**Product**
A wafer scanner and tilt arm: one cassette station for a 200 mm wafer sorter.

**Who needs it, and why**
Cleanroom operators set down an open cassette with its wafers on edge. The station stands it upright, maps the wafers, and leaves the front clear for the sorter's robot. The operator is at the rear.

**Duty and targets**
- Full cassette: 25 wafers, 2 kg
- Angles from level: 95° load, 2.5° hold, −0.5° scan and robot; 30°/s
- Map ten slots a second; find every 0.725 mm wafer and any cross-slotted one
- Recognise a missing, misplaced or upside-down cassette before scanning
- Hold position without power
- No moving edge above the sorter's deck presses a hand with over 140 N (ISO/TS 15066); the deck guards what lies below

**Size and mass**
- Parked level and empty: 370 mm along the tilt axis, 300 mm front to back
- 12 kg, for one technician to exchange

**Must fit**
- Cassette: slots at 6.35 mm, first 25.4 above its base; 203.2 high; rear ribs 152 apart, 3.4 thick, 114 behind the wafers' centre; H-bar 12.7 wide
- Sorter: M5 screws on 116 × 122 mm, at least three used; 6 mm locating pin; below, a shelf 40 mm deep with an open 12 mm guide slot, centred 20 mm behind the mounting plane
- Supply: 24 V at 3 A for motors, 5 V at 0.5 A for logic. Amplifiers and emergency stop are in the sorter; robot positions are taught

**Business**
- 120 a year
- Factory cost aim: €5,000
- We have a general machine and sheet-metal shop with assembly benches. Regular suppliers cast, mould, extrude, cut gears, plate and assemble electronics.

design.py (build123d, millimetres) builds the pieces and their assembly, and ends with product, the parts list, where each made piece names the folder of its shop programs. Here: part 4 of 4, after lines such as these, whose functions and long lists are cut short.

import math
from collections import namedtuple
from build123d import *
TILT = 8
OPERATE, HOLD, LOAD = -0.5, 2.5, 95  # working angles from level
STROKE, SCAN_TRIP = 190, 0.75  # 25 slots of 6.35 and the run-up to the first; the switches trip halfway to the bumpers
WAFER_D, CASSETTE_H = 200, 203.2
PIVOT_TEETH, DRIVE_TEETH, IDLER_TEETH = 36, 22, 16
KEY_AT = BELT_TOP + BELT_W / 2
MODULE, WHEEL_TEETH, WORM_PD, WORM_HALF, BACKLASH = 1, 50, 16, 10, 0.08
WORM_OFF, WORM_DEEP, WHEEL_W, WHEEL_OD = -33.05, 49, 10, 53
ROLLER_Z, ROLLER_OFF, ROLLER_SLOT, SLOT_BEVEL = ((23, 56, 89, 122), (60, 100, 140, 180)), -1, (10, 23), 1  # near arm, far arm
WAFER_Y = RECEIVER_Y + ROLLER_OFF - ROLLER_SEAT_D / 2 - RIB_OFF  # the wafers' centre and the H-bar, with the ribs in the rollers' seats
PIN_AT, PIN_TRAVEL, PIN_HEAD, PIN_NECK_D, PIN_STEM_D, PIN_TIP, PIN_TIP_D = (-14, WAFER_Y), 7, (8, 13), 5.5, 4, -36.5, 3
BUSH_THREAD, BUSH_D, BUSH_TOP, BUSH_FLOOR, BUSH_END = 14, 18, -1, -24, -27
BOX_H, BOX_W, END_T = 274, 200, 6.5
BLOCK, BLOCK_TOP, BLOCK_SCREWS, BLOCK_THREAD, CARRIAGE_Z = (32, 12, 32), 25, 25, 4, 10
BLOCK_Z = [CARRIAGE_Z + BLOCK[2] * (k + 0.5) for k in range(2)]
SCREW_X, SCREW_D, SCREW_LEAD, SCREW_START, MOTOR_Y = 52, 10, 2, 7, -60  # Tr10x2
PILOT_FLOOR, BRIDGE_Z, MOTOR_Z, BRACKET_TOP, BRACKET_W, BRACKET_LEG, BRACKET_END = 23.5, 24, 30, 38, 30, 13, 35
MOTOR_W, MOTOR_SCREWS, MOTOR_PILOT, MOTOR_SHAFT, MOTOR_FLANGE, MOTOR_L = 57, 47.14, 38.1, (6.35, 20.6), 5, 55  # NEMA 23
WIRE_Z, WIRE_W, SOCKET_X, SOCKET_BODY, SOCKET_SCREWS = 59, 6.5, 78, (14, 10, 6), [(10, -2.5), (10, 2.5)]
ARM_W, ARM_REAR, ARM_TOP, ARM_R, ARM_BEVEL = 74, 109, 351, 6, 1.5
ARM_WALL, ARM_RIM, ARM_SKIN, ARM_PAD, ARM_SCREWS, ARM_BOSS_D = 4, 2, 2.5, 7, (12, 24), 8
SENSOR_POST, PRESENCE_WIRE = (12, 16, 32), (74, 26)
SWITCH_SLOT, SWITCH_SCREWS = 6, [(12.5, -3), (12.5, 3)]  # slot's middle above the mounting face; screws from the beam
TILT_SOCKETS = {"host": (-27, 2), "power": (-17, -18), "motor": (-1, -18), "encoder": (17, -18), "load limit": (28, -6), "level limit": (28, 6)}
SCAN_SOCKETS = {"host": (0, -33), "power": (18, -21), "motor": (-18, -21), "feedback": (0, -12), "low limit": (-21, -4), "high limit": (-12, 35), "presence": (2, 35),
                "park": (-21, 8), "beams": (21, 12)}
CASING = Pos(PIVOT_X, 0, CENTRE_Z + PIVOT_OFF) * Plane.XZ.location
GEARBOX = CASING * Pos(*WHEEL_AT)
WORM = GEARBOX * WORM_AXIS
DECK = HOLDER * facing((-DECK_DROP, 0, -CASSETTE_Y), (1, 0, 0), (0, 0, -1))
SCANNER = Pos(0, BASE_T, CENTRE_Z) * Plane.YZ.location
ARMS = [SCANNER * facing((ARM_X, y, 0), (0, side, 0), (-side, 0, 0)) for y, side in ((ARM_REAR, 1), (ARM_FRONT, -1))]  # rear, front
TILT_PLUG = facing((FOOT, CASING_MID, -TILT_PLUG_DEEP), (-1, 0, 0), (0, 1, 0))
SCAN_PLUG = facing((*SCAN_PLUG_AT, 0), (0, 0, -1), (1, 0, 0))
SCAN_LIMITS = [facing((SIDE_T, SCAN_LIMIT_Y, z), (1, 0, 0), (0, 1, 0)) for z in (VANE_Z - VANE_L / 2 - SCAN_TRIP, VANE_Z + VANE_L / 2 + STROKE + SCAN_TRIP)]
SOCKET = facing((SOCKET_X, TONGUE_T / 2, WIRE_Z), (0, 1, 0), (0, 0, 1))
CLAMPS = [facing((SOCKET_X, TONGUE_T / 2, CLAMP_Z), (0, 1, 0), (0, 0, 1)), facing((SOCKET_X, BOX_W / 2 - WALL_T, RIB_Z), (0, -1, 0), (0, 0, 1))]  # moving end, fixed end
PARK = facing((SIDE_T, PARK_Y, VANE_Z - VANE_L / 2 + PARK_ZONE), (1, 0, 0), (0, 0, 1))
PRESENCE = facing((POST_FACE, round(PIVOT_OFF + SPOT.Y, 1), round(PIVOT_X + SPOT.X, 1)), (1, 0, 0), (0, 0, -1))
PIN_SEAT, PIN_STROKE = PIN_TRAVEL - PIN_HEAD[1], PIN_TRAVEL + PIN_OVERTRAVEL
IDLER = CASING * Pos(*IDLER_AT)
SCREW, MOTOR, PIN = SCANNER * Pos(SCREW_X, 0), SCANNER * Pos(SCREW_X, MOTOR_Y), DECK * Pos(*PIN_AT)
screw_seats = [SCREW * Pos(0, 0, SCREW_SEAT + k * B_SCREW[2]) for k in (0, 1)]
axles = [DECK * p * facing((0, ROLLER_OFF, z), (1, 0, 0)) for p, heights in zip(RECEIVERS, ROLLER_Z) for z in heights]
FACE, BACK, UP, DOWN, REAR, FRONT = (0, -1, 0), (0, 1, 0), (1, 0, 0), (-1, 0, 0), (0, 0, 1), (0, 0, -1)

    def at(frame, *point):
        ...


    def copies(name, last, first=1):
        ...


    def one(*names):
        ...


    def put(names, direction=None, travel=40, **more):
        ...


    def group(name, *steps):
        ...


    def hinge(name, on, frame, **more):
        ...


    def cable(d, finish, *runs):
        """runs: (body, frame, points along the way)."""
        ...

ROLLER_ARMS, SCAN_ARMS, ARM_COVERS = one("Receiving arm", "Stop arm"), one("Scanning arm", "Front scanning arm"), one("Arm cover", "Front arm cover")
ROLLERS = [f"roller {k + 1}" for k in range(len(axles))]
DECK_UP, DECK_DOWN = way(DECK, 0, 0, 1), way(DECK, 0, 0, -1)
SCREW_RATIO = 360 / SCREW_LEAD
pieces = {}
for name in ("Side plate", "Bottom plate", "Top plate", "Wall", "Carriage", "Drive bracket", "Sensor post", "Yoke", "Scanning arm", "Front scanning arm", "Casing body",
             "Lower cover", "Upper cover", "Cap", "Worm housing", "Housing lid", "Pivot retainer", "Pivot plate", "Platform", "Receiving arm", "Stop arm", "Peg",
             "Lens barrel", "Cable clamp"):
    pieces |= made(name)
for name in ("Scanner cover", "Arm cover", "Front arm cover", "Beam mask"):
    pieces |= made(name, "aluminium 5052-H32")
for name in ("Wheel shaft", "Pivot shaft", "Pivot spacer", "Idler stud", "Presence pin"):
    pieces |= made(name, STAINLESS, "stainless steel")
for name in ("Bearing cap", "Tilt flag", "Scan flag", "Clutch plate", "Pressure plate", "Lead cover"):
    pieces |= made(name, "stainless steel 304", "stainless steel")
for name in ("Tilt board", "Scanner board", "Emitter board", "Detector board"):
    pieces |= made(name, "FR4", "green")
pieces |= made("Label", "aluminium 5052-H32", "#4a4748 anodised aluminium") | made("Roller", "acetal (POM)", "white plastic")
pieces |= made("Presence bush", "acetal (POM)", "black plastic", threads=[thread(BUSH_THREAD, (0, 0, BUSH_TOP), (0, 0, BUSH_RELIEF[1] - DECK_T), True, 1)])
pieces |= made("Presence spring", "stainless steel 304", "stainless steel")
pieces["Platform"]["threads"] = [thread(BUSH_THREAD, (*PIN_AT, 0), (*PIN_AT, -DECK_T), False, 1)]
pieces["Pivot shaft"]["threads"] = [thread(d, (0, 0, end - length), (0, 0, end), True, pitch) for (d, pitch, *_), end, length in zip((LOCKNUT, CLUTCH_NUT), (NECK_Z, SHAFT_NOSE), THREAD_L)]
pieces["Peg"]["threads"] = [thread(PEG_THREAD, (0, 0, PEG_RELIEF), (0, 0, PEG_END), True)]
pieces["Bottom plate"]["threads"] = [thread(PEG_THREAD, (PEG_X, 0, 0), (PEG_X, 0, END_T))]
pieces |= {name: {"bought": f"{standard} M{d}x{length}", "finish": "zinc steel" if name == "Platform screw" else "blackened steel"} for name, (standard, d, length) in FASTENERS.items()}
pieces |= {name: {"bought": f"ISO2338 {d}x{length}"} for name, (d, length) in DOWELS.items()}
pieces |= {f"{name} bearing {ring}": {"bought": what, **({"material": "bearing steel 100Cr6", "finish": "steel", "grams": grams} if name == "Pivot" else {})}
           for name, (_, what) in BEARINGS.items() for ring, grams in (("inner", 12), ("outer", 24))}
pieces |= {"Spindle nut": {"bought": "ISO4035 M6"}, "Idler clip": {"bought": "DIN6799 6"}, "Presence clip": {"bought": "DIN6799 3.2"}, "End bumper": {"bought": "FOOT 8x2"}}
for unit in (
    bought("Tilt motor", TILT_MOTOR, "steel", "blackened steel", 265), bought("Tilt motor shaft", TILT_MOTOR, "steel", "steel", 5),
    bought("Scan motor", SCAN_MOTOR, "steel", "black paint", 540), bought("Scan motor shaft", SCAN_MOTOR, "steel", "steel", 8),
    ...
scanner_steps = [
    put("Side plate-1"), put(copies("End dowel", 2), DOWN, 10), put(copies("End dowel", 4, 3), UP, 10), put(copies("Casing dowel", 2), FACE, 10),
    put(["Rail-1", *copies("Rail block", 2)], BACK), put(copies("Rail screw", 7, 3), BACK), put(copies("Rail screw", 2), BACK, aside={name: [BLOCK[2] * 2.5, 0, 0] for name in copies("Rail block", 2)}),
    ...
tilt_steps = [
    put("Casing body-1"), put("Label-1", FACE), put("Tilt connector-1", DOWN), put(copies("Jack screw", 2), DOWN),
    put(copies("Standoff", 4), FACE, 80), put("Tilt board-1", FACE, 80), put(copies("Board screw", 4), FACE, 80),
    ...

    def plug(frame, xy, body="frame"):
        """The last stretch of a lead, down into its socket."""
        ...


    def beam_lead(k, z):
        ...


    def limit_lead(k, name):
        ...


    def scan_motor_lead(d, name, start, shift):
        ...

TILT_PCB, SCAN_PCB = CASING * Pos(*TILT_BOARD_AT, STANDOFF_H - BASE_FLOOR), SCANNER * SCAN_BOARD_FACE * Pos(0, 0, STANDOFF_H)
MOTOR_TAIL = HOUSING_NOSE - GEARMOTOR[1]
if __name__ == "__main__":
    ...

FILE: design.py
    # Supply, all from the sorter through the two D-sub connectors; its emergency stop cuts both servo amplifiers.
    #   24 V, 3 A peak, tilt amplifier: power lead, tilt board (fuse), motor lead, tilt motor.
    #   24 V, 1.9 A peak, scan amplifier, three phases: power lead, scanner board, motor lead, scan motor.
    #   5 V, 0.5 A, logic: host lead to the tilt board, and from it the tilt encoder and the two tilt limits;
    #   host lead to the scanner board, and from it Hall sensors and encoder, the two scan limits, the presence and park sensors,
    #   and by the flat cable and the two arm leads the emitter and detector boards. Each signal returns to an input of the sorter.
    #   The flat cable carries 5 V, ground, the two diodes' pulse lines and the two amplified beam signals.
    # Each lead ends in the keyed plug of its socket; the plugs are left out
    cables = [
        cable(3.5, "grey rubber", ("frame", CASING * TILT_PLUG, [(4, 0, -8), (8, 0, -25), (16, -4, -46)]), plug(TILT_PCB, TILT_SOCKETS["host"])),
        cable(2.5, "red rubber", ("frame", CASING * TILT_PLUG, [(-6, 0, -8), (-6, 0, -30), (-3, -2, -55)]), plug(TILT_PCB, TILT_SOCKETS["power"])),
        cable(2.5, "black rubber", ("frame", WORM, [(13, 0, MOTOR_TAIL + 16), (21, -4, MOTOR_TAIL + 18), (22, -20, MOTOR_TAIL + 30), (20, -30, MOTOR_TAIL + 48)]), plug(TILT_PCB, TILT_SOCKETS["motor"])),
        cable(2.2, "grey rubber", ("frame", WORM, [(8, 0, MOTOR_TAIL + 4), (22, 0, MOTOR_TAIL + 6), (31, -8, MOTOR_TAIL + 22), (28, -22, MOTOR_TAIL + 46), (22, -30, MOTOR_TAIL + 67)]), plug(TILT_PCB, TILT_SOCKETS["encoder"])),
        limit_lead(0, "load limit"), limit_lead(1, "level limit"),
        cable(4, "grey rubber", ("frame", SCANNER * SCAN_PLUG, [(-8, 0, -8), (-8, 0, -50), (-10, 3, -105)]), plug(SCAN_PCB, SCAN_SOCKETS["host"])),
        cable(3, "red rubber", ("frame", SCANNER * SCAN_PLUG, [(8, 0, -8), (6, -6, -50), (-6, -13, -115)]), plug(SCAN_PCB, SCAN_SOCKETS["power"])),
        scan_motor_lead(3, "motor", (SCREW_X + MOTOR_W / 2 - 0.5, MOTOR_Y, MOTOR_Z + MOTOR_L - 8), 4), scan_motor_lead(3, "feedback", (SCREW_X + 22, MOTOR_Y, MOTOR_Z + MOTOR_L + 10), -4),
        cable(1.4, "grey rubber", ("frame", SCANNER * SCAN_LIMITS[0], [(10, 0, SWITCH_SLOT + 3), (18, 8, 12)]), ("frame", SCANNER, [(32, 38, 90), (38, 37, 145)]), plug(SCAN_PCB, SCAN_SOCKETS["low limit"])),
        cable(1.4, "grey rubber", ("frame", SCANNER * SCAN_LIMITS[1], [(10, 0, SWITCH_SLOT + 3), (18, -5, 13)]), ("frame", SCANNER, [(34, 49, 208)]), plug(SCAN_PCB, SCAN_SOCKETS["high limit"])),
        cable(1.4, "grey rubber", ("frame", SCANNER * PARK, [(6, -3, 1.8), (6, -9, 1.8)]), ("frame", SCANNER, [(16, 42, 58), (30, 45, 95), (42, 44, 155)]), plug(SCAN_PCB, SCAN_SOCKETS["park"])),
        cable(1.4, "grey rubber", ("frame", SCANNER * PRESENCE, [(6, 3, 1.8), (6, 12, 1.8), (14, 38, -12)]),
              ("frame", SCANNER, [(*PRESENCE_WIRE, BOX_H + 6), (*PRESENCE_WIRE, BOX_H - END_T - 4), (60, 50, 235), (38, 62, 205)]), plug(SCAN_PCB, SCAN_SOCKETS["presence"])),
        # the flat cable, 7 wide, hangs free between its two clamps, and its loop rolls up with the carriage; here the loop's points stay with the frame
        cable(0.8, "white plastic", ("scan", SCANNER * SOCKET, [(-SOCKET_BODY[0] / 2, 0, 0.4)]), ("scan", SCANNER * CLAMPS[0], [(x, 0, 0.4) for x in (5, -3, -6)]),
              ("frame", SCANNER, [(SOCKET_X, 22, 19), (SOCKET_X, 52, 15), (SOCKET_X, 84, 28)]), ("frame", SCANNER * CLAMPS[1], [(x, 0, 0.4) for x in (-90, -8, 6, 10)]),
              ("frame", SCANNER, [(70, 88, 180), (50, 84, 178)]), plug(SCAN_PCB, SCAN_SOCKETS["beams"])),
        beam_lead(0, WIRE_Z + 1.2), beam_lead(1, WIRE_Z - 1.2),
    ]

    product = {
        "name": "Wafer scanner and cassette tilt arm",
        "yearly": 120,
        "pieces": pieces,
        "bodies": {
            "frame": ["Side plate-1"],
            "tilt": [*one("Pivot shaft", "Pivot spacer", "Clutch plate", "Locknut", "Pivot pulley", "Pressure plate", "Lock washer", "Clutch nut", "Tilt flag", "Tilt flag screw"),
                     *one("Pivot plate", "Flange dowel", "Platform", "Presence bush", "Presence spring"), *copies("Clutch lining", 2), *copies("Disc spring", 2), *copies("Flag dowel", 2),
                     *copies("Pivot bearing inner", 2), *copies("Flange screw", 4), *copies("Platform screw", 3), *copies("Platform dowel", 2),
                     *ROLLER_ARMS, *copies("Receiver screw", 2), *copies("Receiver dowel", 2), *copies("Roller axle", 8)],
            "wheel": [*one("Wheel shaft", "Worm wheel", "Wheel pin", "Wheel key", "Drive pulley"), "Set screw-3", *copies("Wheel bearing inner", 2)],
            "worm": [*one("Worm shaft", "Coupling", "Tilt motor shaft"), *copies("Set screw", 2), *copies("Worm bearing inner", 2)],
            "idler": ["Idler-1"],
            "scan": [*one("Carriage", "Scan flag", "Lead nut", "Carriage socket", "Yoke", "Emitter board", "Detector board", "Beam mask"), *copies("Rail block", 2), *copies("Saddle screw", 4),
                     *copies("Flag screw", 2), *copies("Nut screw", 2), *copies("Switch screw", 16, 13), *copies("Yoke screw", 2), *SCAN_ARMS, *copies("Arm screw", 8),
                     *ARM_COVERS, *copies("Arm cover screw", 8), *copies("Beam board screw", 4), *copies("Grommet", 2), *copies("Cable clip", 6, 3), *copies("Lens barrel", 4), *copies("Lens", 4),
                     *one("Cable clamp", "Lead cover", "Grip pad"), "Grip pad-3", *copies("Clamp screw", 2), *copies("Set screw", 7, 6)],
            "lead screw": [*one("Lead screw", "Screw spacer", "Screw pulley", "Belt washer", "Spindle nut", "Tail bearing inner"), "Set screw-4", *copies("Screw bearing inner", 2)],
            "scan rotor": [*one("Scan motor shaft", "Motor pulley"), "Set screw-5"],
            "presence": one("Presence pin", "Presence clip"),
            **{name: [f"Roller-{k + 1}"] for k, name in enumerate(ROLLERS)},
        },
        "joins": [
            ["Label-1", "Casing body-1", "glue"], ["End bumper-1", "Bottom plate-1", "glue"], ["End bumper-2", "Top plate-1", "glue"],
            ["Idler clip-1", "Idler stud-1", "snap"], ["Presence clip-1", "Presence pin-1", "snap"], ["Wheel pin-1", "Worm wheel-1", "press"], ["Wheel pin-1", "Wheel shaft-1", "press"],
            ["Stop pin-1", "Casing body-1", "press"], ["Flange dowel-1", "Pivot shaft-1", "press"], ["Wheel key-1", "Wheel shaft-1", "press"], ["Tilt bumper-1", "Stop pin-1", "press"],
            ["Grommet-1", "Scanning arm-1", "press"], ["Grommet-2", "Front scanning arm-1", "press"], ["Grommet-3", "Top plate-1", "press"],
            ["Tail bearing inner-1", "Lead screw-1", "press"], ["Worm bearing inner-2", "Worm shaft-1", "press"], ["Beam mask-1", "Front scanning arm-1", "glue"],
            ["Cable clip-1", "Casing body-1", "glue"], ["Cable clip-2", "Bottom plate-1", "glue"], *[[name, "Yoke-1", "glue"] for name in copies("Cable clip", 6, 3)],
            *[[pad, host, "glue"] for pad, host in zip(copies("Grip pad", 3), [*copies("Cable clamp", 2), "Lead cover-1"])],
            *[[f"Lens-{k + 1}", f"Lens barrel-{k + 1}", "glue"] for k in range(4)], *[[f"Lens barrel-{k + 1}", SCAN_ARMS[k // 2], "glue"] for k in range(4)],
            *[[name, host, "press"] for kind, count, host in (
                ("End dowel", 4, "Side plate-1"), ("Bracket dowel", 2, "Drive bracket-1"), ("Housing dowel", 2, "Worm housing-1"), ("Platform dowel", 2, "Pivot plate-1"),
                ("Casing dowel", 2, "Side plate-1"), ("Flag dowel", 2, "Pivot shaft-1")) for name in copies(kind, count)],
            *[[f"Receiver dowel-{k + 1}", name, "press"] for k, name in enumerate(ROLLER_ARMS)],
            *[[f"Roller axle-{k + 1}", ROLLER_ARMS[k // len(ROLLER_Z[0])], "press"] for k in range(len(axles))],
        ],
        # Every sensor says "go" by light. Both boards pass that on by an open drain, pulled up only in the sorter, and only low means go:
        # a dead diode, a loose plug or a broken signal, 5 V or ground wire lets the line rise, and stops the axis or reads as a wafer.
        # The holder tilts only while the park sensor sees the scanner down. The scanner rises only while the presence sensor sees the pin
        # of a level holder pressed by a seated cassette; it may always sink, so an empty station homes: first the scanner, then the holder.
        "joints": [
            hinge("tilt", "frame", CASING, range=[OPERATE - TILT, LOAD - TILT]),
            {"name": "scan", "type": "slide", "on": "frame", "moves": "scan", "at": at(SCANNER, BLOCK_TOP, 0, BLOCK_Z[0]), "axis": UP, "range": [0, STROKE], "after": {"tilt": OPERATE - TILT}},
            hinge("wheel", "frame", GEARBOX * Pos(0, 0, -WORM_DEEP)), hinge("worm", "frame", WORM), hinge("idler", "frame", IDLER * Pos(0, 0, -KEY_AT)),
            hinge("lead screw", "frame", screw_seats[1]), hinge("scan rotor", "frame", MOTOR * Pos(0, 0, MOTOR_Z)),
            {"name": "presence", "type": "slide", "on": "tilt", "moves": "presence", "at": at(PIN, 0, 0, BUSH_TOP), "axis": DECK_DOWN, "range": [0, PIN_STROKE]},
            *[hinge(name, "tilt", p) for name, p in zip(ROLLERS, axles)],
        ],
        "stops": [{"joint": "presence", "at": 0, "between": one("Presence clip", "Presence bush")}, {"joint": "presence", "at": PIN_STROKE, "between": one("Presence pin", "Presence bush")}],
        "springs": [{"copy": "Presence spring-1", "from": ["tilt", at(PIN, 0, 0, BUSH_FLOOR)], "to": ["presence", at(PIN, 0, 0, PIN_SEAT)]}],
        "couples": [
            {"follows": "wheel", "drive": "tilt", "ratio": PIVOT_TEETH / DRIVE_TEETH, "between": one("Drive pulley", "Pivot pulley"), "belt": "Tilt belt-1"},
            {"follows": "idler", "drive": "tilt", "between": one("Idler", "Pivot pulley"), "belt": "Tilt belt-1"},
            {"follows": "worm", "drive": "wheel", "ratio": -WHEEL_TEETH, "between": one("Worm shaft", "Worm wheel")},
            {"follows": "lead screw", "drive": "scan", "ratio": -SCREW_RATIO, "between": one("Lead screw", "Lead nut"), "unit": True},
            {"follows": "scan rotor", "drive": "lead screw", "between": one("Motor pulley", "Screw pulley"), "belt": "Scan belt-1"},
        ],
        # Tilt: 57 mN m x 6 x 0.85 x 50 x 0.45 x 36/22 x 0.95 = 10.2 N m at the pivot pulley, 30 deg/s at 2455 rpm; its ten belt teeth in mesh bear 16.2 N m.
        # After a slip the sorter homes again on the level limit, whose flag is on the holder's side of the clutch.
        # Scan: 0.15 N m x 0.95 on a 2 mm lead at 30% = 134 N, 63.5 mm/s at 1905 rpm; it lifts 13 N. 3 A would give 160 N; for hands, the sorter's amplifier must be limited to 1.9 A.
        # Worm and screw both lock themselves, so neither axis has a brake.
        "drives": [{"joint": "tilt", "by": one("Tilt motor", "Tilt motor shaft"), "rated": 3, "peak": 3.3, "speed": 30, "brake": False},
                   {"joint": "scan", "by": one("Scan motor", "Scan motor shaft"), "rated": 101, "peak": 101, "speed": 63.5, "brake": False}],
        "tools": [{"on": "Platform-1", "at": at(DECK, 0, WAFER_Y, CASSETTE_H / 2), "payload_kg": 2}],  # the middle of a full cassette of 200 mm wafers
        "cables": cables,
        "order": [*scanner_steps, group("tilt arm", *tilt_steps), put("@tilt arm", path=[[0, -6, 0], [150, 0, 0]]), put(copies("Casing bolt", 4), FACE, 90)],
        "show": [{"move": {"tilt": LOAD - TILT}, "seconds": 1.5}, {"move": {"tilt": HOLD - TILT, "presence": PIN_TRAVEL}, "seconds": 1.6},
                 {"move": {"tilt": OPERATE - TILT}, "seconds": 0.3}, {"move": {"scan": STROKE}, "seconds": 1.5}, {"move": {"scan": 0}, "seconds": 1.5}],
        "stands": False, "mounted": ["Side plate-1"], "part_of": "wafer sorter",  # by the three tapped holes that the casing leaves free
        "spec": {"grams": 9000, "volts": 24,
                 "loads": [{"on": "Front scanning arm-1", "newtons": 160, "way": DOWN, "at": at(ARMS[1], 0, ARM_TOP, ARM_SKIN)}]},  # the scan drive's peak without its current limit, on one arm
    }
